Offshore survey and inspection contractors need a hybrid autonomous underwater vehicle. It flies programmed surveys alone, and a pilot can also steer it over a thin fibre tether for close work on pipelines and wellheads. It must hover, move in any direction and hold any roll, pitch or yaw. It lives on a seabed dock between jobs, where it charges and passes its data without plugs. If power fails it must rise by itself.

Deck crews lift it at one point while it is still full of water, and must be able to make it electrically dead by hand. It stands in sun and frost on deck and works in sea water. Customers plug in sensors of their own. This is a premium product: reliability and quick service count for more than price.

The maker is a small subsea builder with machining, sheet metal, plastics, printing, electronics and finishing shops. It can also buy castings, mouldings, forgings, extrusions and the usual subsea components.

| Need | Target or limit |
|---|---|
| Volume | 12 a year |
| Depth | 1200 m |
| Dock landing area | 4000 x 1680 mm |
| Height of the body, without deck fittings | 500 mm at most |
| Height with aerials | 1000 mm at most |
| Launch mass | 1400 kg at most |
| Survey time on one charge | 14 h |
| Main supply, to suit the dock | 250 V DC |
| Speed ahead | 4 knots |
| Thrust ahead / sideways / vertical | 850 / 750 / 1400 N |
| Pilot's camera tilt | 60° up and down |
| Tether pull, aft or upward | 2000 N |
| Single-point lift | 16 kN, 25 mm shackle pin |
| Temperature on deck | -20 to +50 °C |

# The design

**Design decisions**

1. **What the sea and the deck ask.** At 1200 m the pressure is 1025 x 9.81 x 1200 = 12.1 MPa. Fourteen hours on 30 kWh allow an average of 2.1 kW. The largest structural loads are the 16 kN lift, 2000 N on the tether, and 930 N along each stern duct, which I take as the reversing case.

2. **Two slim pressure hulls.** Six bought 5 kWh modules, each 186 x 186 x 380 mm, give the energy.
   - One slim hull with all six would be 3 x 390 = 1170 mm longer. The vehicle would then be about 4890 mm long, too long for the dock.
   - One fat hull with modules in pairs needs a 416 mm bore and, in proportion, about 473 mm outside. That nearly fills the 500 mm body, and our lathe swings only 340 mm.
   - Two hulls with three modules each lie 740 mm apart and leave a channel for the harness and the lifting beam.

3. **Keeping 12 MPa out.** The tubes are 6061-T6, 330 mm outside and 290 mm inside at the waist. Hoop stress at the bore is 2 x 12.1 x 165²/(165² - 145²) = 106 MPa, against a yield of 276. The O-ring grooves leave 10 mm of wall, which as a plain tube sees 194 MPa. The 57 mm blind cap, as a plain plate on a 152 mm radius, also sees about 106 MPa; its tie-rod holes raise that locally. Each hull has four sections, about 450 mm long, which overlap by 50 mm and fit the lathe. The price is five joints a hull, each with two O-rings and back-up rings.

4. **Six thrusters for six motions.** Fixed reversible thrusters need at least six. Two at the stern give surge and yaw, three upright tunnels give heave, pitch and roll, and one cross tunnel gives sway.
   - The stern pair is toed 28°. This costs 12% of surge (1 - cos 28°), but lengthens the yaw lever about the lifting point from 0.45 m to 0.453 cos 28° + 1.914 sin 28° = 1.30 m.
   - The cross tunnel has to lie 850 mm ahead of that point, clear of the hulls. The stern pair, one ahead and one astern, cancels its yaw and adds to the sway.

5. **One motor unit, direct drive, in oil.** The motor gives 18 N m at 1500 rpm, or 2.8 kW.
   - Surge needs 12 N m at 1100 rpm, heave 16 and sway 17, so sway is the tightest. A gearbox would allow a smaller motor but adds wear and noise.
   - A dry pod would put the full 12 MPa on a turning seal. Oil held 0.25 bar above the sea leaves the 5 bar seals an easy task.
   - A 6203 bearing takes thrust both ways; 930 N is far below its static rating of about 4.7 kN.
   - The shaft's 16 mm seat sees 16 x 24 000/(π x 16³) = 30 MPa at peak torque, before the keyway's notch effect.
   - The drive board sits in the pod's end cap, with its power module on a sea-cooled wall. Its components must therefore stand the sea's pressure, which a board has yet to prove in oil at 12.1 MPa.

6. **A bolted frame hung from one eye.** Two 20 mm webs form a spine between two cross frames, with the eye between them near the centre of mass.
   - The eye is nearer the fore frame, which takes 960/1300 of 16 kN, or 11.8 kN, through six M10 screws.
   - The spine bends at about 4 kN m, which gives roughly 10 MPa.
   - A welded frame would need straightening and would lose strength beside its welds.

7. **Plastic sides that grow.** Polypropylene side plates, 25 mm thick, take knocks and do not corrode. Below 0 °C only a copolymer grade stays tough; the model says just PP, so the grade must be fixed. Against aluminium they grow 1760 x 40 x 0.000127 = 9 mm. They are fast at the fore bulkhead and slide on shoulder screws in slots aft of it. Centre strip and foredeck are phenolic laminate, which grows much as the frame does.
   - The foredeck is fast at the bow bulkhead only. The polypropylene shelf and deck beam below grow or shrink up to 580 x 40 x 0.000127 = 3 mm against it, both along and across, so 3 x 1.41 = 4.2 mm askew. Plain countersunk screws would leave no room for that.
   - Its aft end therefore slides under washers, in four slots that point to the middle of the bow bulkhead and give 4.5 mm each way. Their screws are only nipped tight.
   - The shelf also shifts the bow bulkhead by 703 x 40 x 0.000127 = 3.6 mm against the centre strip, and the side plates by 650 x 40 x 0.000127 = 3.3 mm. So at least 4 mm stay open to strip, covers, side plates and mast. The deck beam is 40 mm thick, to reach under the covers, the gap and the slots.
   - The belly panel is fast at the fore bulkhead and has slots at the bow bulkhead, but its fore edge lies only 0.5 mm from the nose. In the cold the nose comes 3.6 mm aft, so 3.1 mm is missing and the panel would buckle. Before release its edge must be cut back to leave 4 mm, with the slots open forward. The model doesn't have this yet.

8. **Floating level, and up without power.** Syntactic foam fills the bays round the hulls and forms the nose. The estimate is 1245 kg of vehicle against 1254 kg of displaced sea water, with 46 kg of lead on seven studs for trim. The centre of mass lies only about 9 mm below the centre of buoyancy. Righting torque at 90° is then 1245 x 9.81 x 0.009 = 110 N m, while the bow pair can give 432 N x 0.98 m = 423 N m. So any roll can be held, and any pitch with its longer levers, but the vehicle has little natural steadiness.

9. **A tether eye shaped for an upward pull.** The pull acts 58 mm from the anchor. Plain 8 mm legs would see 2000 x 58/2 over 50 mm³, about 1150 MPa, above the 1000 MPa yield of 17-4PH. The legs therefore swell to 12 mm at the anchor, and the worst free section, 32 mm from the load, sees about 640 MPa. Inside the anchor they are 8 mm again: the nuts' preload and the collars' pressure on the aluminium must be worked out before release.

10. **A nose that looks up and down.** Camera, sonar and laser tilt 75° each way on a bought worm actuator, which holds without power. A nylon half drum turns with them and fills the front of the nose slot when they look ahead.

11. **Power, leads and the pull-out plugs.** Diodes let the packs share the 250 V bus without feeding each other. The port hull has its connectors aft and the starboard hull forward, so thruster leads stay short. Two pull-out plugs under a cover grip open the contactors and switch off the battery modules. Acoustic modem and radio beacon still run on backup cells, so the vehicle isn't wholly dead; the power plug must cut these too. An inductive coupler and an optical modem look down through the belly. Each hull has a payload port.

**How the pieces are made, at 12 vehicles a year**

- Bulkheads, frames and spine: routed from aluminium plate, tapped mostly in their edges, anodised and painted. Inner corners keep a cutter's radius.
- Side plates, shelves and ribs: routed from polypropylene sheet. The side plates are welded from two lengths, as our router's table is 3000 mm long.
- Hulls, pods and ducts: turned, with the seats that must run true cut in one chucking where possible.
- Stern fairing and covers: vacuum-formed ASA, with draft and round edges.
- Propellers and camera hood: sintered nylon, which needs no mould.
- Bought: foam cast to drawing, motors, seals, batteries, connectors, sensors, lamps.

**Order of assembly and service**

1. Build, fill and bleed the six thrusters on the bench.
2. Stack the batteries on the blind caps, slide on the sections, close the hulls and test them by vacuum.
3. Bolt up spine, eye, cross frames, links and bulkheads.
4. Add stern and bow groups, nose, stern thrusters, fairing, belly, sides and foredeck.
5. Lower the hulls into their padded cradles, shim, screw and clamp them.
6. Connect the harness and test insulation and the stop circuit; then fit upper foam, strip and covers.
7. Weigh, trim and measure thrust in a tank.

For service the hulls lift out upwards and the frame stays whole.

**Check against the brief**

| Target | Verdict |
|---|---|
| 12 a year | not shown: none of our own pieces needs an injection mould, but the shop hours must be added up |
| 1200 m | to be tested in a chamber; 106 MPa calculated, 194 in the O-ring grooves |
| Dock area | met: 3721 x 1350 mm of 4000 x 1680, including the duct rims, which stand 21 mm behind the side plates |
| Body height | met: 452 mm of 500, over the cover cups |
| Height with aerials | met: 889 mm of 1000 |
| Launch mass | limit 1400 kg, budget 1200 kg, pieces add up to about 1245; to be weighed |
| 14 h | to be tested; holds only at an average of 2.1 kW. Full surge alone takes 2.8 kW at the shafts, so the survey speed and its draw must be settled first |
| 250 V | met: 3 x 83 = 249 V, 277 when full |
| Rise without power | not shown: 9 kg spare on an estimated 1245; the lift left at 1200 m must be worked out, and lead taken off to suit |
| Electrically dead by hand | not met yet: the plugs cut the batteries, but the power plug must also cut the backup cells |
| 4 knots | to be tested; 981 N allows a drag coefficient of 0.74 on 0.61 m², but thrust falls with speed, and by how much must be worked out |
| Thrust | estimated 981 / 883 / 1570 N; to be tested |
| Camera tilt | met: 75° for 60° |
| Tether pull | eye's free legs calculated, their seat not yet; the polypropylene shelf behind it to be proof-pulled |
| Lift | low stress calculated in the spine; the eye's bending and the end screws' grip must still be worked out; to be proof-loaded. The eye takes a 25 mm pin |
| -20 to +50 °C | not met yet, and still to be tested: the side plates have their 9 mm of slide; the foredeck has 4.5 mm in its slots for 4.2 calculated, and at least 4 mm at its edges and mast hole for 3.6; but the belly panel has only 0.5 mm to the nose for the same 3.6 |
| Price | not costed |

Weak spots still open: only about 9 kg of spare buoyancy, so about 30 kg of lead must come off for fresh water; and many hull seals, so the vacuum test must follow every closing.

design.py (build123d, millimetres) builds the pieces and their assembly, and ends with product, the parts list, where each made piece names the folder of its shop programs. Part 1 of 5:

FILE: design.py
"""Twin-hull hovering underwater vehicle: x to starboard, y forward from the stern tips, z up."""

import math
from dataclasses import dataclass, replace
from functools import cache

from build123d import *


# ---------------------------------------------------------------- sizes
# Heights count from the middle plane, which holds the hulls' and the stern thrusters' axes.
LENGTH, WIDTH, HEIGHT, MIDDLE = 3700, 1350, 450, 210
PLATE, PANEL, BELLY_T = 25, 6, 4
INSIDE = WIDTH / 2 - PLATE
FRAME_Z = 196
DECK_Z = FRAME_Z + PANEL
TOP_Z = HEIGHT - MIDDLE
SEAM = 0.5
SIDES = (-1, 1)

# Side plates
STERN_SAG, SIDE_CORNER, SIDE_EDGE = 62, 20, 6
WINDOW_Y, WINDOW_Z, WINDOW_CORNER = (108, 575), (-145, 142), 12
ARCH_Y, ARCH_Z, ARCH_R = 3095, -183, 148
SIDE_JOINT_Y = 2620  # two lengths, welded, since the router's table is 3000 long
LINE_HOLE, LINE_Y, LINE_Z = 16, (588, 2836), 212  # for steadying lines
GROWTH = 9  # each way, of polypropylene against aluminium over 1760 mm and 40 K; the plates are fast at the fore bulkhead
DISC_D, DISC_T, DISC_PITCH = 140, 8, 70

# Stations of the frame
BULKHEAD_Y = (775, 2535)
FRAME_Y = (1005, 2305)
BOW_Y = 3262.5
COVER_Y = (705, 2680)
BOSS_D, BOSS_T = 130, 40
SPINE_T, SPINE_Z = 20, -60
CREST_L, CREST_TOP, CREST_RAMP, CREST_HOLE, CREST_PITCH = 520, 224, 40, 10, 40
LINK_Z = (SPINE_Z, 110)
NOTCH_W, NOTCH_FOOT, SHIM = 224, -70, 3  # a hull drops in from above, its connectors through a notch
PAD, PAD_SQUEEZE = 3, 0.4
CLAMP_Z, CLAMP_W, CLAMP_EAR, CLAMP_ARCH, CLAMP_BOLT_X, DOWEL_X, DOWEL = 70, 430, 40, 330, 183, 204, (8, 24)
DOWEL_SLOT = 10  # a clamp's second dowel stands in a slot
BARREL_D, BARREL_IN = 16, 28  # barrel nuts take the screws that carry thrust into polypropylene
EYE_Y, EYE_T, EYE_TOP, EYE_BASE, EYE_R, EYE_BAR = 1965, 20, 307, 156, 38, 19
EYE_BOLT_Y, EYE_BOLT_Z = 45, 90
CHANNEL_X, CHANNEL_Z, CHANNEL_D = 60, 150, 44  # the harness runs beside the spine
STRIP_W = 180

# Covers
HULL_X = 370
HUMP_W, HUMP_Y, HUMP_CORNER, HUMP_LEAN, HUMP_BLEND = 406, (805, 2575), 175, 50, 20
COVER_WALL = 5.7
CUP_D, CUP_RIM, CUP_FLOOR = 90, 100, 10
GRIP, GRIP_Y = (150, 32), (738, 2625)
DECK_GAP, DECK_SLOT, BEAM_T = 4, 8, 40  # the polypropylene under and beside the foredeck moves up to 3.6 against its edges

# Stern
WING_SECTION = [(35, 164), (255, 164), (415, 226.5), (217, 226.5), (35, 168)]
WING_RADII = {1: 120, 2: 9, 3: 450}
FAIRING_WALL, FAIRING_DRAFT, FAIRING_EDGE, FAIRING_CREASE = 4, 3, 10, 3
TAIL_Y, TAIL_LIP, TAIL_SLOPE, TAIL_BLEND = 55, 14, 30.5, 400
FAIRING_PLAN = [(256, TAIL_Y), (322, 165), (338, 270), (410, 640)]
SHOULDER_PLAN, SHOULDER_SLOPE, SHOULDER_KNEE = [(300, 262), (420, 290), (INSIDE - 1, 585)], 18, 560
NOTCH_PLAN, NOTCH_Z = [(286, 186), (400, 110), (420, 235), (338, 262)], 82
SCOOP_Y, SCOOP_R, GAP_CORNER = 66, 29, 6
RIB_X, RIB_TAIL, RIB_SLOT_Y = 175, 135, 400
STERN_SHELF_Z, STERN_SHELF_Y = -7, (106, 730)
TETHER_BAR, TETHER_SPAN, TETHER_Y, TETHER_COLLAR = 8, 30, 38, (12, 26)  # the collars: diameter, length of the taper
ANCHOR_T, ANCHOR_W, ANCHOR_Y, ANCHOR_WEB, ANCHOR_HOLE, ANCHOR_WINDOW = 15, 108, 100, 28, 8.4, (64, 26)
TETHER_LEG, TETHER_BOLT_Y, TETHER_SOCKET = 40, 200, (-90, 180)
TETHER_WAY = 16  # the fairing's gaps for the eye's legs run on outwards, so that the tether passes to its socket
BACKING, BACKING_PITCH, SLEEVE, SLEEVE_NOSE = (100, 60, 4), (65, 30), (18, 10.5), (14, 12)
ENTRY, ENTRY_R, ENTRY_SKEW, HOSE_OFFSET = (32, 56), 128, 10, 18  # where a thruster's lead and hose pass the fairing
ENTRY_GROOVE, ENTRY_LIP, ENTRY_SQUEEZE = FAIRING_WALL, 4, 0.6
STERN_X, STERN_Y, TOE = 453, 51, 28
SADDLE_Z, SADDLE_FLANGE, SADDLE_TONGUE, SADDLE_R = (42, 98), 60, 14, (167, 315)
RING_Z, RING_W, RING_WALL, RING_BEVEL = 142, 25, 4, 3.5  # a stern pod's bracket: its ring carries on the pod's cone
ARM_T, ARM_ROOT = 14, 10  # its arm runs into the fairing
ARM_ENTRY, ARM_BOLT_R, ARM_WASHER = 195, (260, 290), (8.4, 24, 2)

# Tunnels
TUNNEL_D, TUNNEL_WALL, TUNNEL_SPIGOT = 280, 10, 5
PIPE_PLUS, TUNNEL_SEAT, STRUT_SHIM = 3.5, 278, 1.4  # pipe is made 280 +2.5, and oval: its seats are turned, or have room, or shims
TUNNEL_BORE = TUNNEL_D - 2 * TUNNEL_WALL
STERN_TUNNEL_Y, STERN_TUNNEL_Z = 555, 190
BOW_TUNNEL_X, BOW_TUNNEL_Y, BOW_TUNNEL_FOOT = 490, 3105, -150
SWAY_Y, SWAY_Z, SWAY_TIP = 2815, -34, 640
STERN_TIP, BOW_TIP = -150, -130
BOW_SHELF_Z = SWAY_Z + TUNNEL_D / 2
BOW_SHELF_TOP = BOW_SHELF_Z + PLATE
RISER_Y, RISER_W = 2660, 300  # the bow harness and the hulls rise through notches in the shelf

# Nose
NOSE_Y, BUMPER, BUMPER_X = 3483, 6, 155
NOSE_BACK = BOW_Y + PLATE / 2
SLOT_X, SLOT_Y, SLOT_ROOF, SLOT_MOUTH, SLOT_MOUTH_Y = 62, 3350, 105, 85, 3590
LAMP_X, LAMP_Z, LAMP_Y, LAMP_BORE, LAMP_D, LAMP_L = 600, 107, 3590, 68, 56, 50
STEM_D, STEM_BORE, STEM_THREAD, STEM_SCREWED, STEM_HOLE = 20, 14, 18, 30, 22
NOSE_UNITS = {  # the round sensors: x, y and z of the seat; diameter and length
    "Imaging sonar": ((-164, 3470, 146), 106, 180),
    "Low-light camera": ((205, 3560, 118), 50, 74),
    "Stills camera": ((205, 3560, 66), 50, 106),
    "Echo sounder": ((140, 3560, -110), 56, 80),
}
SONAR_CAN, SONAR_TRENCH, UNIT_PLAY = (100, 85), 112, 1  # the imaging sonar's can: diameter, length
UNIT_STEM, UNIT_INSERT = 24, 30  # each stands by a threaded stem in an insert that is cast in
PROFILER_AT, PROFILER, PROFILER_EDGE = (365, 3545, -138), (104, 135, 70), 8  # under the starboard nose: the middle of its upper aft edge, and its size
PROFILER_TAIL, PROFILER_LEAD = (30, 10), 26  # its flange, and how far its lead lies under the top
LEAD_NOTCH = ((165, 275), 50)  # the sensors' leads rise through the bow shelf
TILT_Y, TILT_D, TILT_X, TILT_RANGE = 3510, 70, (-51, 33, 47), 75
BRACKET_T, BRACKET_H, BRACKET_FOOT, BRACKET_RIB = 8, 50, (110, 24), 12
CRADLE_T, CRADLE_Y, CRADLE_Z, SHEET_R, LEAD_SLOT = 4, 55, 85, 8, 5
CAMERA_AT, SONAR_AT, LASER_AT = (-18, 31), (-2, -33), (22, 52)
CAMERA, SONAR, LASER = (54, 120), (84, 46, 118), (24, 114)
HOOD_R, HOOD_W, HOOD_WALL, HOOD_EDGE = 180, 118, 3, 8
HOOD_BAR, HOOD_BAR_Z, HOOD_INSERT = (14, 12), 77, (5, 8)
HEAD_HOLE_Z = 68

# Deck fittings
MAST_Y, MAST_D, MAST_STEP, MAST_BORE, RADOME_D, RADOME_TOP, PUCK = 2760, 60, 447, 20, 46, 660, (66, 19)
FIN_W, FIN_Y, FIN_TOP = 50, (735, 953), 287
BEACON_PITCH, BEACON_STEM = 42, 16
FIN_CHANNEL, FIN_BORE, FIN_TAPPED = (16, 20), 14, 32
BEACON_ENGAGED, ANTENNA_ENGAGED = 24, 32
MAST_THREAD, MAST_TAPPED, MAST_LEAD_D, RADOME_BORE, ANTENNA_THREAD = (24, 54), 66, 20, 14, (16, 40)
MAST_ANODE, COLLAR_SLIT = (90, 22), 2
MICRO_PLUG, SPLITTER, SOCKETS, SOCKET_PITCH = (12, 35), (150, 30, 24), 6, 20  # each small unit has a pigtail, whose plug passes its bore
BEACON_Y = [FIN_Y[0] + FIN_W / 2 + k * BEACON_PITCH for k in range(5)]
NAVIGATOR_D = 200
COUPLER_Y, MODEM_Y, BELLY_UNIT_D, COUPLER_FACE, MODEM_FACE = 1200, 1450, 140, 96, 46
TRIM_D, TRIM_T = 100, {"Trim weight": 46, "Trim disc": 11.5}  # lead, 4 and 1 kg
TRIM_STUD, TRIM_STUD_L, TRIM_ENGAGED = 12, {"Long trim stud": 180, "Trim stud": 150}, 22  # the long ones are in the bow
BOW_TRIM, AFT_TRIM, KEEL_TRIM_PITCH, HAND_HOLE = (260, -135), (575, -115), 120, (130, 220)
STACKS = [(3, 0), (2, 1), (1, 1), (0, 1), (1, 1), (1, 2), (2, 0)]  # weights and discs for sea water: bow pair, aft pair, three in the keel
STOP_Z, STOP_BLOCK, STOP_FLANGE, STOP_STEM, STOP_PITCH = 128, (84, 32, 42), (26, 8), (14, 20), 50
STERN_OIL_Y, BOW_OIL, BOW_SPLITTER, NOSE_SPLITTER = 275, (-130, 2900), (230, 2990), (215, 3125)

# Thruster: z runs from the tip of the hub cap towards the motor
DUCT_R, DUCT_BORE, DUCT_LIP, DUCT_TAIL, DUCT_FLARE = 156, 142, 115, (148.5, 153), (42, 30)
HUB_R, HUB_Z, CAP_TIP_R = 30, (42, 92), 20
PROP_R, TUNNEL_PROP_R, BLADES, BLADE_Z, BLADE_EDGE = 139, 127, 3, 67, 1.6
BLADE_ROWS = [(20, 14, 21, 22), (60, 29, 18, 16), (100, 44, 15, 10), (142, 60, 13, 4.5)]  # radius, half width, half rise, thickness
BLADE_BLEND = 3
CORE_FLATS, CORE_BORE, CORE_KEY, CORE_KEY_Z = 28, 16, (5, 32, 3), 68  # key: width, length, depth in the shaft; DIN 6885
HUB_WASHERS = {"Nut washer": (13, 37, 3), "Thrust washer": (17, 50, 3)}  # ISO 7093
STRUT_W, STRUT_Z, STRUT_BLEND = 10, (99, 114), 6
STRUT_FOOT_W, STRUT_FOOT_L, STRUT_TAPER = 16, 22, 8  # in a tunnel each strut widens to a foot, for the screw that takes its thrust
CONE_R, CONE, CONE_BLEND, TAIL_ROUND = 31, 32, 12, 12  # the pod widens from the propeller's hub in one cone, and has a rounded end
SPIDER_BORE, SPIDER_BOLT_R = 42, 26
POD_R, POD_BORE, POD_END = 53, 47, 314
NOSE_Z, BODY_Z, POD_STEP = (94, 153), (133, 265), 240
STATOR_Z, END_TURN, AIR_GAP_R, COIL_R = (154, 229), 10, 32.5, 41
BEARING, BEARING_Z, SHAFT_SHOULDER = (17, 40, 12), (116, 242), 24  # 6203
CIRCLIP, CIRCLIP_GROOVE, WAVE_SPRING = (35, 1.75), (42.5, 1.85), (33, 39.6, 2)  # DIN 472; the spring as fitted
SEAL, SEAL_Z, SEAL_LIP = (22, 35, 7), (97, 104), 25
KEY, KEY_Z, ROTOR_SEAT = (6, 50, 3.5), 191.5, 22  # DIN 6885
POD_CORD, POD_GROOVE, POD_RING, POD_LAND = 2.5, (3.3, 2), 14.5, (48, 9.5)  # the ring passes the screw holes in a wider land: radius, length
PLUG_Z, PLUG_FLAT, PLUG_L, NIPPLE_TURN, NIPPLE_L = 289, 50, 45, 30, 22
PLUG_SEAT, PLUG_THREAD, NIPPLE_THREAD, LINER_HOLES = 26, 16, 8, {0: 22, NIPPLE_TURN: 10}
POD_ROOM, POD_ROOF, POD_ANODE, BLEED_R, BLEED_D = 38, 300, (50, 10), 32, 6
PHASE_PITCH, PHASE_HOLE, HALL_AT, HALL_HOLE, VENT_HOLE = 7.8, 2.15, (14, 30), 5, 3
WIRE_R, WIRE_HOLE, DRIVE_BOARD_D, BOARD_T, DRIVE_SPACER, SPACER = 28, 10, 88, 1.6, 7, 4
DRIVE_INLET, SIGNAL_INLET = (-6, -30), (22, -24)
BODY_TURN, RELIEF, RELIEF_X, RELIEF_TOP = 240, (24, 38, 6), 28.5, 291  # the board's converter stands away from the connector, in a relief of the cap
MODULE, MODULE_ROWS, MODULE_HOLES, MODULE_ACCESS = (22, 44.4, 5.4), 25.23, 37, 6.4  # SDIP-25L power module
MODULE_PINS, MODULE_PIN_HOLE = (-20.5, -15.8, -11.1, -6.4, 0.1, 6.6, 11.3, 16, 20.7), 1.5  # its power row
SLIDE, SEAL_PLAY = 0.03, 0.07  # a side; the sealed joints leave room for the hard anodising of both faces
ANODIC = 0.02  # by which hard anodising raises a face; fits are cut to allow for it

# Pressure hull: z runs from the connector cap to the blind cap.
# The 450 high vehicle is rated 1200 m, where tube and caps bear 106 MPa, under half of yield.
HULL_R, HULL_BORE, JOINT_R, JOINT_L = 170, 145, 160, 50  # as large as the lathe swings
WAIST_R, COLLAR_L = 165, 70
BED_R = WAIST_R + PAD - PAD_SQUEEZE
SECTION_L, SECTIONS = 400, 4  # in sections that fit the lathe
FLANGE_T, BLIND_T, HOIST_THREAD = 25, 57, (10, 24)
HULL_L = FLANGE_T + SECTIONS * SECTION_L + JOINT_L + BLIND_T
HULL_CORD, HULL_GROOVE, HULL_RING_Z, HULL_LAND = 6, (9, 5), (28, 40), (162, 18)  # the rings pass the screw holes in a wider land: radius, length
BACKUP = (2 * (JOINT_R - HULL_GROOVE[1]), 2 * JOINT_R, 1.5)  # a ring on each O-ring's dry side keeps it out of the joint's gap
CAP_BOLT_R, CAP_TURNS, CAP_WINDOW = 145, (215, 325, 20, 160), 250
PORTS = [*[(24 * (k - 4), -25 if k % 2 else 25) for k in range(9)], (0, 122)]  # the last, at the top, is for payload
PAYLOAD_PORT, PAYLOAD_PLUG_L = len(PORTS) - 1, 55  # closed by a blanking plug
PORT_THREAD, PORT_BORE, CONNECTOR_L, VENT = (16, 26), 14, 65, (0, 80)
CELLS, RACK_T, RACK_R, RACK_PAD, TIE_X = (186, 380), 10, 141, 5, 75
BLIND_Z = FLANGE_T + SECTIONS * SECTION_L
RACK_END = BLIND_Z + JOINT_L
RACK_Z = [RACK_END - RACK_T - k * (CELLS[1] + RACK_T) for k in range(4)]
TRAY_T, TRAY_Y, TRAY_W, TRAY_L, TRAY_FOOT, TRAY_R = 3, -60, 262, 393, (150, 50), 4
TRAY_Z = FLANGE_T + JOINT_L
POWER_BOARD, POWER_BOARD_T, POWER_BOARD_Z = (160, 100), 2.4, 175
UNITS = {  # middle x and z on the tray; width, height and length
    "Contactor": ((-70, 275), (60, 58, 70)),
    "Main fuse": ((0, 275), (36, 40, 76)),
    "Converter": ((78, 350), (60, 30, 150)),
    "Computer": ((-38, 378), (140, 70, 110)),
    "Pack socket": ((0, 453), (90, 30, 34)),
    "Brake chopper": ((106, 161), (44, 50, 78)),
}
BEACON_UNITS = {"Acoustic modem": ((-106, 178), (44, 50, 112)), "Beacon transmitter": ((106, 238), (44, 40, 64))}  # in the port hull only
TRAY_UNITS = UNITS | BEACON_UNITS
PACK_PLUG_L, PACK_EAR, PACK_PIN = 25, (136, 8), (10, 20)
DIODE_AT, DIODE, INSTRUMENT_AT, INSTRUMENT, EARTH_AT = (-65, 85), (38, 26, 12), (55, 82), (76, 44, 28), (-22, 66)  # on the connector cap's inner face
LEAK_AT, LEAK_PROBE, LIMBER = (0, -137), (16, 10, 4), 20  # the probe lies in the bilge, and a gap in each rack pad lets water run to it

# Buoyancy, of bought syntactic foam. The vehicle weighs 1245 kg and displaces 1254 kg of sea water, so it surfaces without power.
# Its centre of mass lies 9 mm straight under the centre of buoyancy, near the lifting eye. Of the 46 kg of lead, 30 come off for fresh water or payload.
FLOAT_DENSITY, NOSE_DENSITY = 400, 720  # kg/m3 with the skin; the nose is of a tough grade
FOAM_X, FOAM_PLAY, FOAM_CORNER, BED_PLAY = (80, INSIDE - SEAM), 0.5, 11, 1.5
CROWN, CROWN_CORNER = (296, 1660, 38), 120

# ---------------------------------------------------------------- places
BELOW = (Align.CENTER, Align.CENTER, Align.MAX)
ABOVE = (Align.CENTER, Align.CENTER, Align.MIN)
UP, DOWN, FORE, AFT = (0, 0, 1), (0, 0, -1), (0, 1, 0), (0, -1, 0)


def sin(degrees):
    return math.sin(math.radians(degrees))


def cos(degrees):
    return math.cos(math.radians(degrees))


def tan(degrees):
    return math.tan(math.radians(degrees))


def spot(x, y, z, out, across=None):
    """A place whose z axis points along out."""
    return Location(Plane((x, y, z), across or (FORE if out[0] else (1, 0, 0)), out))


def radial(r, z, turns):
    return [spot(r * cos(a), r * sin(a), z, (cos(a), sin(a), 0), UP) for a in turns]


def axial(r, z, turns, out=UP):
    return [spot(r * cos(a), r * sin(a), z, out) for a in turns]


def flank(y, z, x=INSIDE):
    return [spot(s * x, y, z, (s, 0, 0), FORE) for s in SIDES]


LIFT = Pos(0, 0, MIDDLE)
THIRDS, CORNERS = (0, 120, 240), [(a, b) for a in SIDES for b in SIDES]
STERN_PAIR = [spot(s * STERN_X, STERN_Y, 0, (s * sin(TOE), cos(TOE), 0), (-s * cos(TOE), sin(TOE), 0)) for s in SIDES]
ENTRIES = [t * Pos(ENTRY_R, 0, PLUG_Z) for t in STERN_PAIR]
TETHER = spot(0, ANCHOR_Y, STERN_SHELF_Z + ANCHOR_T / 2, FORE)
TETHER_LEGS = [Pos(s * TETHER_SPAN / 2, 0, 0) for s in SIDES]
STERN_HEAVE = spot(0, STERN_TUNNEL_Y, STERN_TIP, UP, FORE)
BOW_PAIR = [spot(s * BOW_TUNNEL_X, BOW_TUNNEL_Y, BOW_TIP, UP, AFT) for s in SIDES]
SWAY = spot(SWAY_TIP, SWAY_Y, SWAY_Z, (-1, 0, 0), UP)
TUNNELLED = [STERN_HEAVE, *BOW_PAIR, SWAY]
THRUSTERS = [*STERN_PAIR, *TUNNELLED]
POD_BODIES = [t * Rot(0, 0, BODY_TURN) for t in THRUSTERS]
# The hulls are alike; the port one has its connectors aft, the starboard one forward.
HULLS = [spot(-HULL_X, BULKHEAD_Y[0] + PLATE / 2, 0, FORE, (-1, 0, 0)), spot(HULL_X, BULKHEAD_Y[1] - PLATE / 2, 0, AFT, (1, 0, 0))]
JOINTS = [Pos(0, 0, FLANGE_T + k * SECTION_L) for k in range(SECTIONS + 1)]
BOSSES = [p for y in FRAME_Y for p in flank(y, 0)]
LAMPS = [spot(a * LAMP_X, LAMP_Y, b * LAMP_Z, FORE) for a, b in CORNERS]
SEATS = {name: spot(*seat, FORE) for name, (seat, *_) in NOSE_UNITS.items()}
PROFILER_PLACE = Pos(PROFILER_AT)
NOSE_LEADS = [*SEATS.values(), PROFILER_PLACE * spot(0, 0, -PROFILER_LEAD, FORE)]
CLAMPS = [Pos(s * HULL_X, y, 0) for s in SIDES for y in FRAME_Y]
CUPS = [p * Pos(0, 0, FRAME_Z) for p in CLAMPS]
DOWELS = [Pos(s * DOWEL_X, 0, CLAMP_Z) for s in SIDES]
LINKS = [Pos(0, (a + b) / 2, 0) for a, b in zip(BULKHEAD_Y, FRAME_Y)]
SPLITTERS = [LINKS[0] * spot(-SPINE_T / 2, 0, 60, (-1, 0, 0), AFT), spot(*BOW_SPLITTER, BOW_SHELF_TOP, UP, (-1, 0, 0)), Pos(*NOSE_SPLITTER, BOW_SHELF_TOP)]
TILT = Pos(0, TILT_Y, 0)
ON_TRAY = {name: spot(x, TRAY_Y + TRAY_T, z, FORE, (1, 0, 0)) for name, ((x, z), _) in TRAY_UNITS.items()}
POWER_PLACE = spot(0, TRAY_Y + TRAY_T + SPACER, POWER_BOARD_Z, FORE, (1, 0, 0))
OIL_PLACES = [Pos(0, STERN_OIL_Y, STERN_SHELF_Z), Pos(*BOW_OIL, BOW_SHELF_TOP)]
ANODES = [h * Pos(0, 0, HULL_L) for h in HULLS]
BOW_STACKS = [spot(s * BOW_TRIM[0], BOW_Y - PLATE / 2, BOW_TRIM[1], AFT) for s in SIDES]
AFT_STACKS = [spot(s * AFT_TRIM[0], BULKHEAD_Y[0] - PLATE / 2, AFT_TRIM[1], AFT) for s in SIDES]
SPINE_X = [s * (EYE_T + SPINE_T) / 2 for s in SIDES]
KEEL_STACKS = [spot(SPINE_X[k % 2], EYE_Y + (k - 1) * KEEL_TRIM_PITCH, SPINE_Z, DOWN) for k in range(3)]
TRIM_STACKS = [*BOW_STACKS, *AFT_STACKS, *KEEL_STACKS]
STOP = Pos(HULL_X, GRIP_Y[0], STOP_Z)  # under the starboard cover's aft grip, through which the plugs are pulled
STOP_BACK = BULKHEAD_Y[0] - PLATE / 2 - GRIP_Y[0]
STOP_PLUGS = [Pos(s * STOP_PITCH / 2, 0, 0) for s in SIDES]
SADDLE_HOLES = [(SADDLE_R[1] - 16 - k * BACKING_PITCH[0], sum(SADDLE_Z) / 2 + s * BACKING_PITCH[1] / 2) for k in (1, 0) for s in SIDES]
SADDLE_MIDDLE = Pos(SADDLE_R[1] - 16 - BACKING_PITCH[0] / 2, 0, sum(SADDLE_Z) / 2)
BACKING_Z = STERN_SHELF_Z - PLATE - BACKING[2]
BACKINGS = [spot(0, TETHER_BOLT_Y, BACKING_Z, UP, FORE), *[spot(*tuple((t * SADDLE_MIDDLE).position)[:2], BACKING_Z, UP, t.x_axis.direction) for t in STERN_PAIR]]
BACKING_HOLES = [Pos(a * BACKING_PITCH[0] / 2, b * BACKING_PITCH[1] / 2) for a, b in CORNERS]
SLEEVES = [p * hole * Pos(0, 0, BACKING[2]) for p in BACKINGS[1:] for hole in BACKING_HOLES]

# ---------------------------------------------------------------- screws, all A4 stainless; threadlocker in metal
PITCH = {3: 0.5, 4: 0.7, 5: 0.8, 6: 1, 8: 1.25, 10: 1.5, 12: 1.75, 16: 2, 20: 1.5, 24: 3}
CLEARANCE = {3: 3.4, 4: 4.5, 5: 5.5, 6: 6.6, 8: 9, 10: 11, 16: 17.5}
HEAD = {3: 5.5, 4: 7, 5: 8.5, 6: 10, 8: 13, 10: 16, 16: 24}
SOCKET = {3: 2.5, 4: 3, 5: 4, 6: 5, 8: 6, 10: 8, 16: 14}
COUNTERBORE = {4: 8, 5: 11, 6: 13, 8: 18, 10: 22}
WASHER = {5: (5.3, 10, 1), 6: (6.4, 12, 1.6), 8: (8.4, 16, 1.6), 10: (10.5, 20, 2), 12: (13, 24, 2.5)}  # ISO 7089
NUT = {8: (13, 6.8, 9.2), 10: (16, 8.4, 11.4), 12: (18, 10.8, 14.4), 16: (24, 14.8, 19.6)}  # ISO 7040: across flats, their height, height in all
SHOULDERED = {8: (16, 7, 5, 13), 10: (18, 9, 6, 16)}  # ISO 7379: head, its height, socket, thread length
CAP, SUNK, BUTTON, SHOULDER = "ISO4762", "ISO10642", "ISO7380", "ISO7379"
HERE = Location()


def bore(places, d, depth, start=0, home=HERE):
    """Holes from start above each place, down its axis."""
    with Locations(*[home.inverse() * p * Pos(0, 0, start) for p in places]):
        Cylinder(d / 2, depth, align=BELOW, mode=Mode.SUBTRACT)


@dataclass(frozen=True)
class Screws:
    """A screw pattern. Each place lies on the joint face and points to the head; wall is what the screw passes."""

    head: str
    d: int
    length: int
    wall: float
    places: list
    recess: float = 0
    washer: bool = False

    @property
    def shank(self):
        return self.d

    @property
    def grip(self):
        return self.wall - self.recess + (WASHER[self.d][2] if self.washer else 0)

    @property
    def depth(self):
        return math.ceil(self.length - self.grip + 4 * PITCH[self.d])

    @property
    def floors(self):
        return each(self.places, Pos(0, 0, self.wall - self.recess))

    def on(self, frames):
        return replace(self, places=[f * p for f in frames for p in self.places])

    def clear(self, home=HERE, under=0):
        bore(self.places, CLEARANCE[self.d], self.wall + under, self.wall, home)
        if self.head == SUNK:
            rim, shank = 1.12 * self.d + self.recess, CLEARANCE[self.d] / 2
            with Locations(*[home.inverse() * p * Pos(0, 0, self.wall) for p in self.places]):
                Cone(shank, rim, rim - shank, align=BELOW, mode=Mode.SUBTRACT)
        elif self.recess:
            bore(self.places, COUNTERBORE[self.d], self.recess, self.wall, home)

    def tap(self, home=HERE, depth=None):
        bore(self.places, self.d, depth or self.depth, 0, home)

    def threads(self, home=HERE):
        """The tapped holes of a bought unit."""
        own = [home.inverse() * p for p in self.places]
        return [thread(False, self.d, p.position, (p * Pos(0, 0, -self.depth)).position) for p in own]

    def copies(self):
        return placed(each(self.places, Pos(0, 0, self.grip)), make_screw(self.head, self.d, self.length))


@dataclass(frozen=True)
class SlideScrews(Screws):
    """Screws that seat on a shoulder of this length, 0.2 clear of the wall, which can grow along x in its slots."""

    @property
    def shank(self):
        return self.d + 2

    @property
    def grip(self):
        return self.length

    @property
    def depth(self):
        return math.ceil(SHOULDERED[self.d][3] + 4 * PITCH[self.d])

    def clear(self, home=HERE):
        head = WASHER[self.shank][1] if self.washer else SHOULDERED[self.d][0]
        for width, depth in ((self.shank + 0.3, self.wall), (head + 2, self.recess)):
            with BuildSketch(*[Plane(home.inverse() * p * Pos(0, 0, self.wall)) for p in self.places]) as slots:
                SlotCenterToCenter(2 * GROWTH, width)
            extrude(slots.sketch, -depth, mode=Mode.SUBTRACT)


def thread(male, d, start, end):
    return {"male": male, "d": d, "pitch": PITCH[d], "from": [round(v, 3) for v in start], "to": [round(v, 3) for v in end]}


def placed(places, piece):
    return [p * piece for p in places]


def each(frames, *places):
    return [f * p for f in frames for p in places]


EDGE_Z = (-140, -50, 50, 150)
SIDE_SPOTS = [
    *[(y, z) for y in (BULKHEAD_Y[1], BOW_Y) for z in EDGE_Z],
    *[(y, BOW_SHELF_Z + PLATE / 2) for y in (2700, 2930)],
    *[(y, 0) for y in (3470, 3548)],
    (200, 191), (290, 202),
]
SIDE_SCREWS = Screws(CAP, 8, 45, PLATE, [p for y, z in SIDE_SPOTS for p in flank(y, z)], 11, washer=True)
QUARTER_SCREWS = replace(SIDE_SCREWS, length=30, places=[p for s in SIDES for p in flank(3510, s * 135)])
SLIDE_SCREWS = SlideScrews(SHOULDER, 8, 16, PLATE, [p for z in EDGE_Z for p in flank(BULKHEAD_Y[0], z)], 11.2, washer=True)
FLOAT_SCREWS = SlideScrews(SHOULDER, 8, 16, PLATE + SEAM, [p for k in (-1, 0, 1) for p in flank(sum(FRAME_Y) / 2 + k * 540, -178, FOAM_X[1])], 11.7, washer=True)
DISC_SCREWS = Screws(SUNK, 8, 45, PLATE, [Pos(a * DISC_PITCH / 2, b * DISC_PITCH / 2) for a, b in CORNERS])
BOSS_SCREWS = SlideScrews(SHOULDER, 10, 30, BOSS_T, [Pos(0, b * 30, -BOSS_T) for b in SIDES], 10.2)
SPINE_SCREWS = Screws(CAP, 10, 50, PLATE, [spot(x, y - s * PLATE / 2, z, (0, s, 0)) for s, y in zip(SIDES, FRAME_Y) for x in SPINE_X for z in (-35, 65, 170)])
LINK_L = FRAME_Y[0] - BULKHEAD_Y[0] - PLATE
LINK_SCREWS = Screws(CAP, 10, 45, PLATE, [spot(0, s * LINK_L / 2, z, (0, s, 0)) for s in SIDES for z in (-40, 25, 90)])
CLAMP_SCREWS = Screws(CAP, 10, 60, CLAMP_EAR, [Pos(s * CLAMP_BOLT_X, 0, CLAMP_Z) for s in SIDES])
CROWN_SCREWS = Screws(CAP, 10, 45, CROWN[2], [Pos(s * 100, 0, FRAME_Z) for s in SIDES], 14, washer=True)
EYE_BOLTS = Screws(CAP, 16, 90, EYE_T + 2 * SPINE_T, [spot(-EYE_T / 2 - SPINE_T, EYE_Y + s * EYE_BOLT_Y, EYE_BOLT_Z, (1, 0, 0)) for s in SIDES])
CAP_SCREWS = Screws(CAP, 10, 45, PLATE, axial(CAP_BOLT_R, 0, CAP_TURNS, DOWN))
BLIND_SCREWS = Screws(CAP, 10, 45, PLATE + SHIM, axial(CAP_BOLT_R, HULL_L, CAP_TURNS))
RIB_SCREWS = Screws(CAP, 8, 55, PLATE, [spot(s * RIB_X, BULKHEAD_Y[0] - PLATE / 2, z, FORE) for s in SIDES for z in (-165, -70, 70, 165)], 9)
SHELF_SCREWS = Screws(CAP, 8, 55, PLATE, [
    spot(s * x, y, BOW_SHELF_Z + PLATE / 2, out) for y, out, xs in ((BULKHEAD_Y[1] + PLATE / 2, AFT, (80, 180)), (BOW_Y - PLATE / 2, FORE, (110, 300))) for s in SIDES for x in xs], 11, washer=True)
RIB_BARRELS, SHELF_BARRELS = [[spot(*(p * Pos(0, 0, -BARREL_IN)).position, way, FORE) for p in pattern.places] for pattern, way in ((RIB_SCREWS, (1, 0, 0)), (SHELF_SCREWS, UP))]
BUMPER_SCREWS = Screws(CAP, 8, 50, PLATE, [spot(s * x, NOSE_BACK, 0, AFT) for s in SIDES for x in (190, 300)], washer=True)
FOAM_SCREWS = Screws(CAP, 10, 55, PLATE, [spot(a * 150, NOSE_BACK, b * 55, AFT) for a, b in CORNERS])
PROFILER_SCREWS = Screws(CAP, 6, 25, PROFILER_TAIL[1], [spot(s * 35, -PROFILER_TAIL[0] / 2, 0, DOWN) for s in SIDES])
SWAY_SCREWS = Screws(CAP, 5, 25, PLATE, [Pos(s * 200, SWAY_Y, BOW_SHELF_Z) for s in SIDES], 11, washer=True)
TETHER_BOLTS = Screws(CAP, 10, 60, BACKING[2] + PLATE + ANCHOR_T, each(BACKINGS[:1], *BACKING_HOLES))
SADDLE_BOLTS = Screws(CAP, 10, 60, BACKING[2] + PLATE + SADDLE_TONGUE, each(BACKINGS[1:], *BACKING_HOLES), washer=True)
ARM_BOLTS = Screws(CAP, 8, 55, PLATE + ARM_T, [Pos(*tuple(p.position)[:2], STERN_SHELF_Z - PLATE) for p in each(STERN_PAIR, *[Pos(r, 0, RING_Z) for r in ARM_BOLT_R])], washer=True)
TETHER_PLACE = Pos(*TETHER_SOCKET, STERN_SHELF_Z)
SOCKET_SCREWS = Screws(CAP, 5, 20, 6, [Pos(s * 18, 0, 0) for s in SIDES])
SPLITTER_SCREWS = Screws(CAP, 5, 35, SPLITTER[2], [Pos(s * (SPLITTER[0] / 2 - 7), 0, 0) for s in SIDES])
DUCT_SCREWS = Screws(CAP, 6, 25, SADDLE_R[0] - DUCT_R, [spot(DUCT_R, b * 19, z, (1, 0, 0)) for b in SIDES for _, z in SADDLE_HOLES[:2]])
FAIRING_SCREWS = Screws(BUTTON, 6, 20, FAIRING_WALL, [Pos(s * RIB_X, y, FRAME_Z) for s in SIDES for y in (495, 670)])
FAIRINGS = [HERE, Rot(0, 180, 0)]
STRIP_SCREWS = Screws(SUNK, 6, 20, PANEL, [Pos(s * CHANNEL_X, y, FRAME_Z) for y in (*BULKHEAD_Y, *FRAME_Y) for s in SIDES])
BELLY_SCREWS = Screws(BUTTON, 6, 16, BELLY_T, [spot(s * x, y, -FRAME_Z, DOWN) for y in (*BULKHEAD_Y, *FRAME_Y) for s in SIDES for x in (120, 580)])
CHIN_SCREWS = replace(BELLY_SCREWS, washer=True, length=20, places=[spot(s * x, BOW_Y, -FRAME_Z, DOWN) for s in SIDES for x in (120, 300)])  # in slots, as the bow shelf grows
DECK_SCREWS = Screws(SUNK, 6, 20, PANEL, [Pos(s * x, BOW_Y, FRAME_Z) for s in SIDES for x in (120, 340, 620)])
BEAM_Y = COVER_Y[1] + 12
BEAM_SCREWS = Screws(CAP, 6, 70, FRAME_Z - BOW_SHELF_TOP, [Pos(s * 170, BEAM_Y, BOW_SHELF_TOP) for s in SIDES], 12, washer=True)
FOREDECK_SCREWS = Screws(BUTTON, 6, 25, PANEL, [Pos(s * x, BEAM_Y + 8, FRAME_Z) for s in SIDES for x in (120, 580)], washer=True)  # in slots, as the deck beam grows
CUP_SCREWS = Screws(CAP, 8, 25, CUP_FLOOR, CUPS, washer=True)
MAST_SCREWS = Screws(CAP, 6, 30, PLATE, each([Pos(0, MAST_Y, 0)], *axial(20, BOW_SHELF_TOP, (60, 180, 300), DOWN)), 9, washer=True)
FIN_SCREWS = Screws(CAP, 5, 20, PANEL, [spot(s * 17, (a + b) / 2, DECK_Z, DOWN) for s in SIDES for a, b in (BEACON_Y[1:3], BEACON_Y[3:5])], washer=True)
MAST_ANODE_Z = FRAME_Z - 1 - MAST_ANODE[1] / 2
COLLAR_SCREWS = Screws(CAP, 5, 25, 29, [spot((MAST_D + MAST_ANODE[0]) / 4, COLLAR_SLIT / 2, MAST_ANODE_Z, FORE)], 18)
NAVIGATOR_SCREWS = Screws(CAP, 8, 40, PLATE, [Pos(a * 55, BOW_TUNNEL_Y + b * 55, BOW_SHELF_Z) for a, b in CORNERS], 11, washer=True)
OIL_SCREWS = Screws(CAP, 6, 35, PLATE, [spot(s * 70, 0, 0, DOWN) for s in SIDES], washer=True)
BELLY_UNITS = [Pos(0, y, -FRAME_Z) for y in (COUPLER_Y, MODEM_Y)]
UNIT_SCREWS = Screws(BUTTON, 6, 16, BELLY_T, [spot(s * 60, 0, 0, DOWN) for s in SIDES])
STOP_SCREWS = Screws(CAP, 5, 16, STOP_FLANGE[1], [spot(-(STOP_BLOCK[0] + STOP_FLANGE[0]) / 2, STOP_BACK, STOP_BLOCK[2] / 2 + s * 11, AFT) for s in SIDES])
ANODE_SCREWS = Screws(CAP, 8, 35, 20, [HERE])
BRACKET_SCREWS = Screws(CAP, 6, 40, PLATE, [spot(a * 40, NOSE_BACK, b * 14, AFT) for a, b in CORNERS])
TILT_SCREWS = Screws(SUNK, 5, 16, BRACKET_T, [spot(TILT_X[0], a * 16, b * 16, (-1, 0, 0)) for a, b in CORNERS])
CRADLE_SCREWS = Screws(CAP, 4, 10, CRADLE_T, [spot(TILT_X[2], a * 12, b * 12, (1, 0, 0)) for a, b in CORNERS])
HOOD_SCREWS = Screws(CAP, 4, 10, CRADLE_T, [spot(x, CRADLE_Y, s * HOOD_BAR_Z, AFT) for s in SIDES for x in (-34, 10)])
PAYLOAD = {"Camera": (CAMERA_AT, 15), "Sonar": (SONAR_AT, 28), "Laser": (LASER_AT, 6)}
PAYLOAD_PLACES = {name: spot(x, CRADLE_Y, z, FORE, (1, 0, 0)) for name, ((x, z), _) in PAYLOAD.items()}
PAYLOAD_LEADS = [spot(x, CRADLE_Y, z + math.copysign(8, z), FORE) for (x, z), _ in PAYLOAD.values()]
PAYLOAD_SCREWS = {name: Screws(CAP, 4, 12, CRADLE_T, [spot(s * half, 0, 0, DOWN) for s in SIDES]) for name, (_, half) in PAYLOAD.items()}
HEAD_SCREWS = replace(PAYLOAD_SCREWS["Camera"], places=[p for name in PAYLOAD for p in PAYLOAD_SCREWS[name].on([PAYLOAD_PLACES[name]]).places])

NOSE_SCREWS, TAIL_SCREWS = [Screws(SUNK, 4, 12, POD_R - POD_LAND[0], radial(POD_LAND[0], z + 5.5, turns), 0.3) for z, turns in ((BODY_Z[0], (60, 180, 300)), (POD_STEP, THIRDS))]
POD_SCREWS = replace(NOSE_SCREWS, places=TAIL_SCREWS.on(THRUSTERS).places + NOSE_SCREWS.on(TUNNELLED).places)
RING_SCREWS = replace(NOSE_SCREWS, length=NOSE_SCREWS.length + RING_WALL, wall=NOSE_SCREWS.wall + RING_WALL)
SPIDER_SCREWS = Screws(CAP, 4, 25, STRUT_Z[1] - NOSE_Z[0], axial(SPIDER_BOLT_R, STRUT_Z[1], range(30, 360, 60), DOWN), 4.5)
STRUT_MIDDLE = sum(STRUT_Z) / 2
DUCT_STRUT_SCREWS = Screws(SUNK, 5, 25, DUCT_R - DUCT_BORE, radial(DUCT_BORE, STRUT_MIDDLE, THIRDS), 0.3)
STRUT_TIP = TUNNEL_BORE / 2 - STRUT_SHIM - 0.25
TUNNEL_STRUT_SCREWS = Screws(SUNK, 8, 25, TUNNEL_D / 2 - STRUT_TIP, radial(STRUT_TIP, STRUT_MIDDLE, THIRDS), 0.3)
DRIVE_BOARD_SCREWS = Screws(CAP, 3, 16, DRIVE_SPACER + BOARD_T, axial(39.5, BODY_Z[1], (90, 210, 330)))
MODULE_SCREWS = Screws(BUTTON, 3, 10, MODULE[2], [Pos(0, s * MODULE_HOLES / 2, BODY_Z[1]) for s in SIDES])
POD_ANODE_SCREWS = Screws(SUNK, 5, 16, POD_ANODE[1], [Pos(0, 0, POD_END)], 1)
LUG_T, LUG_L = 0.8, 14
POD_EARTH = Screws(CAP, 4, 6, LUG_T, [spot(6, -14, POD_ROOF, DOWN)])

JOINT_SCREWS = Screws(SUNK, 6, 14, HULL_R - HULL_LAND[0], radial(HULL_LAND[0], 11, [22.5 + 45 * k for k in range(8)]), 0.5)
TIES = [Pos(a * TIE_X, b * TIE_X, RACK_END) for a, b in CORNERS]
TIE_D, TIE_L, TIE_DEPTH, TIE_HOLE = 8, 1210, 15, 20
TRAY_SCREWS = Screws(CAP, 6, 16, TRAY_T, [Pos(x, TRAY_Y - 32, TRAY_Z) for x in (-50, 0, 50)])
POWER_BOARD_SCREWS = Screws(CAP, 3, 10, SPACER + POWER_BOARD_T, [POWER_PLACE * Pos(a * (POWER_BOARD[0] / 2 - 6), b * (POWER_BOARD[1] / 2 - 6), -SPACER) for a, b in CORNERS])
FOOT_SCREWS = {name: Screws(CAP, 4, 10, TRAY_T, [spot(*((s * (w / 2 - 10), 0) if w > 2 * l else (0, s * (l / 2 - 10))), 0, DOWN) for s in SIDES]) for name, (_, (w, _, l)) in TRAY_UNITS.items()}
ELECTRIC_SCREWS, MODEM_SCREWS = [replace(FOOT_SCREWS["Computer"], places=[p for name in units for p in FOOT_SCREWS[name].on([ON_TRAY[name]]).places]) for units in (UNITS, BEACON_UNITS)]
PACK_PLUG = spot(0, TRAY_Y + TRAY_T + UNITS["Pack socket"][1][1] / 2, RACK_Z[-1], DOWN)
PACK_SCREWS = Screws(CAP, 5, 16, PACK_EAR[1], [Pos(s * (PACK_EAR[0] / 2 - 10), 0, 0) for s in SIDES])
DIODE_PLACE, INSTRUMENT_PLACE = Pos(*DIODE_AT, TRAY_Z), Pos(*INSTRUMENT_AT, TRAY_Z)
DIODE_SCREWS = Screws(CAP, 4, 20, DIODE[2], [Pos(s * 15, 0, 0) for s in SIDES])
INSTRUMENT_SCREWS = Screws(CAP, 4, 35, INSTRUMENT[2], [Pos(s * 30, 0, 0) for s in SIDES])
HULL_EARTH = Screws(CAP, 4, 8, LUG_T, [spot(*EARTH_AT, TRAY_Z, UP, AFT)])

# ---------------------------------------------------------------- shared features
def revolved(*outline, mode=Mode.ADD):
    """A body of revolution about z, from (radius, z) corners; a third number rounds that corner."""
    revolve(outlined(Plane.XZ, *outline), Axis.Z, mode=mode)


def outlined(plane, *corners):
    """A sketch from corners; a third number rounds that corner."""
    with BuildSketch(plane) as sketch:
        Polygon(*[c[:2] for c in corners], align=None)
        for u, v, r in [c for c in corners if len(c) == 3]:
            fillet(sketch.vertices().sort_by_distance((u, v, 0))[0], r)
    return sketch.sketch


def mirrored(half):
    """The corners of an outline that is alike on both sides."""
    return [*half, *[(-u, *rest) for u, *rest in reversed(half)]]


def groove(r, z, size):
    width, depth = size
    return [(r - SEAL_PLAY, z - width / 2), (r - depth, z - width / 2), (r - depth, z + width / 2), (r - SEAL_PLAY, z + width / 2)]


def rod(d, z0, z1, mode=Mode.ADD):
    with Locations((0, 0, z0)):
        Cylinder(d / 2, z1 - z0, align=ABOVE, mode=mode)


def block(xs, ys, zs, mode=Mode.ADD):
    with Locations((sum(xs) / 2, sum(ys) / 2, sum(zs) / 2)):
        Box(*[abs(b - a) for a, b in (xs, ys, zs)], mode=mode)


def window(us, vs, corner):
    with Locations((sum(us) / 2, sum(vs) / 2)):
        RectangleRounded(abs(us[1] - us[0]), abs(vs[1] - vs[0]), corner, mode=Mode.SUBTRACT)


def round_holes(d, *centres):
    with Locations(*centres):
        Circle(d / 2, mode=Mode.SUBTRACT)


def barrel_seats(screws, barrels, home=HERE):
    """Holes in a plate's edge for the screws, and through its face for their barrel nuts."""
    bore(screws.places, CLEARANCE[screws.d], screws.depth, 0, home)
    bore(barrels, BARREL_D, PLATE, PLATE / 2, home)


# ---------------------------------------------------------------- frame
def side_home(side):
    return Pos(side * (INSIDE + PLATE / 2), 0, 0)


@cache
def side_plate(side):
    """A whole side plate, about its own middle plane."""
    home, bow, level = side_home(side), LENGTH - HEIGHT / 2, TOP_Z - HEIGHT / 2
    with BuildPart() as plate:
        with BuildSketch(Plane.YZ) as outline:
            with BuildLine():
                ThreePointArc((STERN_SAG, TOP_Z), (0, level), (STERN_SAG, -MIDDLE))
                Line((STERN_SAG, -MIDDLE), (bow, -MIDDLE))
                ThreePointArc((bow, -MIDDLE), (LENGTH, level), (bow, TOP_Z))
                Line((bow, TOP_Z), (STERN_SAG, TOP_Z))
            make_face()
            with Locations((ARCH_Y, ARCH_Z - ARCH_R / 2)):
                SlotCenterToCenter(ARCH_R, 2 * ARCH_R, rotation=90, mode=Mode.SUBTRACT)
            fillet([v for v in outline.vertices() if abs(v.X - STERN_SAG) < 1 or (v.Y < 1 - MIDDLE and abs(v.X - ARCH_Y) < ARCH_R + 1)], SIDE_CORNER)
        extrude(amount=PLATE / 2, both=True)
        fillet([e for f in plate.faces().filter_by(Axis.X) for e in f.edges()], SIDE_EDGE)
        with BuildSketch(Plane.YZ):
            with Locations((sum(WINDOW_Y) / 2, sum(WINDOW_Z) / 2)):
                RectangleRounded(WINDOW_Y[1] - WINDOW_Y[0], WINDOW_Z[1] - WINDOW_Z[0], WINDOW_CORNER)
            with Locations((SWAY_Y, SWAY_Z)):
                Circle(TUNNEL_BORE / 2)
            with Locations(*[(y, LINE_Z) for y in LINE_Y]):
                Circle(LINE_HOLE / 2)
        extrude(amount=PLATE, both=True, mode=Mode.SUBTRACT)
        outside = plate.faces().sort_by(Axis((0, 0, 0), (side, 0, 0)))[-1]
        fillet([e for e in outside.edges().filter_by(GeomType.CIRCLE) if abs(e.radius - TUNNEL_BORE / 2) < 0.1], SIDE_EDGE)
        bore(flank(SWAY_Y, SWAY_Z), TUNNEL_D + PIPE_PLUS, TUNNEL_SPIGOT, TUNNEL_SPIGOT, home)
        bore(BOSSES, DISC_D + 0.6, DISC_T, PLATE, home)
        bore(DISC_SCREWS.on(BOSSES).places, CLEARANCE[DISC_SCREWS.d], PLATE, PLATE, home)
        for pattern in (SIDE_SCREWS, QUARTER_SCREWS, SLIDE_SCREWS, FLOAT_SCREWS):
            pattern.clear(home)
    return plate.part


def side_length(side, ys):
    with BuildPart() as length:
        add(side_plate(side))
        block((-PLATE, PLATE), ys, (-HEIGHT, HEIGHT), Mode.INTERSECT)
    return length.part


def make_port_side():
    return side_length(-1, (-1, SIDE_JOINT_Y))


def make_port_bow_side():
    return side_length(-1, (SIDE_JOINT_Y, LENGTH + 1))


def make_starboard_side():
    return side_length(1, (-1, SIDE_JOINT_Y))


def make_starboard_bow_side():
    return side_length(1, (SIDE_JOINT_Y, LENGTH + 1))


def make_side_disc():
    with BuildPart() as disc:
        rod(DISC_D, PLATE - DISC_T, PLATE)
        DISC_SCREWS.clear()
    return disc.part


def hull_bulkhead(y, side, screws, *tapped):
    """Carries the hulls' ends: on this side the connectors drop into a notch, on the other the anode looks through a window"""
    home = Pos(0, y, 0)
    with BuildPart() as bulkhead:
        with BuildSketch(Plane.XZ):
            Rectangle(2 * INSIDE, 2 * FRAME_Z)
            window((side * HULL_X - NOTCH_W / 2, side * HULL_X + NOTCH_W / 2), (NOTCH_FOOT, HEIGHT), 30)
            round_holes(CAP_WINDOW, (-side * HULL_X, 0))
            round_holes(CHANNEL_D, *[(s * CHANNEL_X, CHANNEL_Z) for s in SIDES])
            for s in SIDES:
                window((s * 35, s * 150), (-150, 85), 30)
                window((s * 530, s * 600), (-40, 165), 30)
        extrude(amount=PLATE / 2, both=True)
        for pattern in (CAP_SCREWS.on(HULLS), BLIND_SCREWS.on(HULLS), LINK_SCREWS.on(LINKS), screws):
            pattern.clear(home)
        for pattern in (STRIP_SCREWS, BELLY_SCREWS, *tapped):
            pattern.tap(home)
        bore(AFT_STACKS, TRIM_STUD, PLATE, 0, home)
    return bulkhead.part


def make_aft_bulkhead():
    return hull_bulkhead(BULKHEAD_Y[0], -1, RIB_SCREWS, SLIDE_SCREWS, STOP_SCREWS.on([STOP]))


def make_fore_bulkhead():
    return hull_bulkhead(BULKHEAD_Y[1], 1, SHELF_SCREWS, SIDE_SCREWS)


BOW_THREADS = [(STEM_D, LAMPS), (TRIM_STUD, BOW_STACKS)]


def make_bow_bulkhead():
    """Carries the nose, the camera head and the trim weights"""
    home = Pos(0, BOW_Y, 0)
    with BuildPart() as bulkhead:
        with BuildSketch(Plane.XZ):
            Rectangle(2 * INSIDE, 2 * FRAME_Z)
            window((-45, 45), (HEAD_HOLE_Z - 20, HEAD_HOLE_Z + 20), 15)
            for d, places in (*BOW_THREADS, (STEM_BORE, NOSE_LEADS)):
                round_holes(d, *[(p.position.X, p.position.Z) for p in places])
        extrude(amount=PLATE / 2, both=True)
        for pattern in (SHELF_SCREWS, BUMPER_SCREWS, BRACKET_SCREWS, FOAM_SCREWS):
            pattern.clear(home)
        for pattern in (SIDE_SCREWS, DECK_SCREWS, CHIN_SCREWS):
            pattern.tap(home)
    return bulkhead.part


DOWEL_HOLE, DOWEL_SEAT = DOWEL[1] / 2 + 3, DOWEL[0] + 2 * (SLIDE + ANODIC)


def make_cross_frame():
    """Cradles both hulls and leads their weight to the spine"""
    home, post = Pos(0, FRAME_Y[0], 0), HULL_X - CLAMP_W / 2 - 8
    with BuildPart() as frame:
        with BuildSketch(Plane.XZ) as outline:
            add(outlined(Plane.XY, *mirrored([(INSIDE - BOSS_T, -FRAME_Z), (INSIDE - BOSS_T, CLAMP_Z), (post, CLAMP_Z, 7), (post, FRAME_Z, 10)])))
            with Locations(*[(s * HULL_X, CLAMP_Z) for s in SIDES]):
                SlotCenterToCenter(2 * CLAMP_Z, 2 * BED_R, rotation=90, mode=Mode.SUBTRACT)
            chamfer([v for v in outline.vertices() if abs(v.Y - CLAMP_Z) < 0.1 and abs(abs(abs(v.X) - HULL_X) - BED_R) < 0.1], 3)
            round_holes(CHANNEL_D, *[(s * CHANNEL_X, CHANNEL_Z) for s in SIDES])
            for s in SIDES:
                window((s * 50, s * 145), (-140, 20), 30)
        extrude(amount=PLATE / 2, both=True)
        for pattern in (SPINE_SCREWS, LINK_SCREWS.on(LINKS)):
            pattern.clear(home)
        for pattern in (BOSS_SCREWS.on(BOSSES), STRIP_SCREWS, BELLY_SCREWS, CLAMP_SCREWS.on(CLAMPS)):
            pattern.tap(home)
        bore(each(CLAMPS, *DOWELS), DOWEL[0], DOWEL_HOLE, 0, home)
    return frame.part


def dowel_slot():
    with BuildSketch(Plane(DOWELS[1])) as slot:
        SlotOverall(DOWEL_SLOT, DOWEL_SEAT)
    return slot.sketch


def make_hull_clamp():
    """Closes a cradle over its hull, and carries the crown float and a cover cup"""
    ear = CLAMP_Z + CLAMP_EAR
    with BuildPart() as clamp:
        with BuildSketch(Plane.XZ):
            add(outlined(Plane.XY, *mirrored([(CLAMP_W / 2, CLAMP_Z), (CLAMP_W / 2, ear, 6), (CLAMP_ARCH / 2, ear, 7), (CLAMP_ARCH / 2, FRAME_Z, 30)])))
            round_holes(2 * BED_R, (0, 0))
        extrude(amount=PLATE / 2, both=True)
        CLAMP_SCREWS.clear()
        CROWN_SCREWS.tap()
        CUP_SCREWS.tap(CLAMPS[0])
        bore(DOWELS[:1], DOWEL_SEAT, DOWEL_HOLE, DOWEL_HOLE)
        extrude(dowel_slot(), DOWEL_HOLE, mode=Mode.SUBTRACT)
    return clamp.part


def make_frame_link():
    """Carries a bulkhead from the spine's end, so that the frame stands without its hulls"""
    with BuildPart() as link:
        block((-SPINE_T / 2, SPINE_T / 2), (-LINK_L / 2, LINK_L / 2), LINK_Z)
        bore([spot(SPINE_T / 2, 0, 0, (1, 0, 0))], 80, SPINE_T)
        LINK_SCREWS.tap()
        SPLITTER_SCREWS.on(SPLITTERS[:1]).tap(LINKS[0])
    return link.part


def make_hull_shim():
    """Slips in behind a blind cap once its hull is down; chosen to suit the hull's length"""
    with BuildPart() as shim:
        rod(2 * WAIST_R, HULL_L, HULL_L + SHIM)
        rod(CAP_WINDOW, HULL_L, HULL_L + SHIM, Mode.SUBTRACT)
        BLIND_SCREWS.clear()
    return shim.part


def make_frame_boss():
    """Fast to its side plate, and free to slide along y on the cross frame's edge."""
    with BuildPart() as boss:
        r = BOSS_D / 2
        revolved((0, 0), (r - 1, 0), (r, -1), (r, 1 - BOSS_T), (r - 1, -BOSS_T), (0, -BOSS_T))
        BOSS_SCREWS.clear()
        DISC_SCREWS.tap()
    return boss.part


SPINE_HOME = Pos(SPINE_X[0], sum(FRAME_Y) / 2, 0)
KEEL_HOLES, KEEL_TAPPED = [spot(0, p.position.Y - sum(FRAME_Y) / 2, SPINE_Z, DOWN) for p in KEEL_STACKS], TRIM_ENGAGED + 8


def make_spine():
    """One of the two webs of the lifting beam. Its pierced crest stands out of the deck beside the eye."""
    half, eye = (FRAME_Y[1] - FRAME_Y[0] - PLATE) / 2, EYE_Y - sum(FRAME_Y) / 2
    crest = [(eye + CREST_L / 2, FRAME_Z), (eye + CREST_L / 2 - CREST_RAMP, CREST_TOP, 15), (eye - CREST_L / 2 + CREST_RAMP, CREST_TOP, 15), (eye - CREST_L / 2, FRAME_Z)]
    with BuildPart() as spine:
        with BuildSketch(Plane.YZ):
            add(outlined(Plane.XY, (-half, FRAME_Z), (-half, SPINE_Z), (half, SPINE_Z), (half, FRAME_Z), (*crest[0], 8), *crest[1:3], (*crest[3], 8)))
            round_holes(150, *[(y, (FRAME_Z + SPINE_Z) / 2) for y in (-500, -290, -80, 130, 500)])
            round_holes(CREST_HOLE, *[(eye + s * k * CREST_PITCH, (DECK_Z + CREST_TOP) / 2 - 1) for s in SIDES for k in (2, 3, 4, 5)])
        extrude(amount=SPINE_T / 2, both=True)
        EYE_BOLTS.clear(SPINE_HOME)
        SPINE_SCREWS.tap(SPINE_HOME)
        bore(KEEL_HOLES, TRIM_STUD, KEEL_TAPPED)
    return spine.part
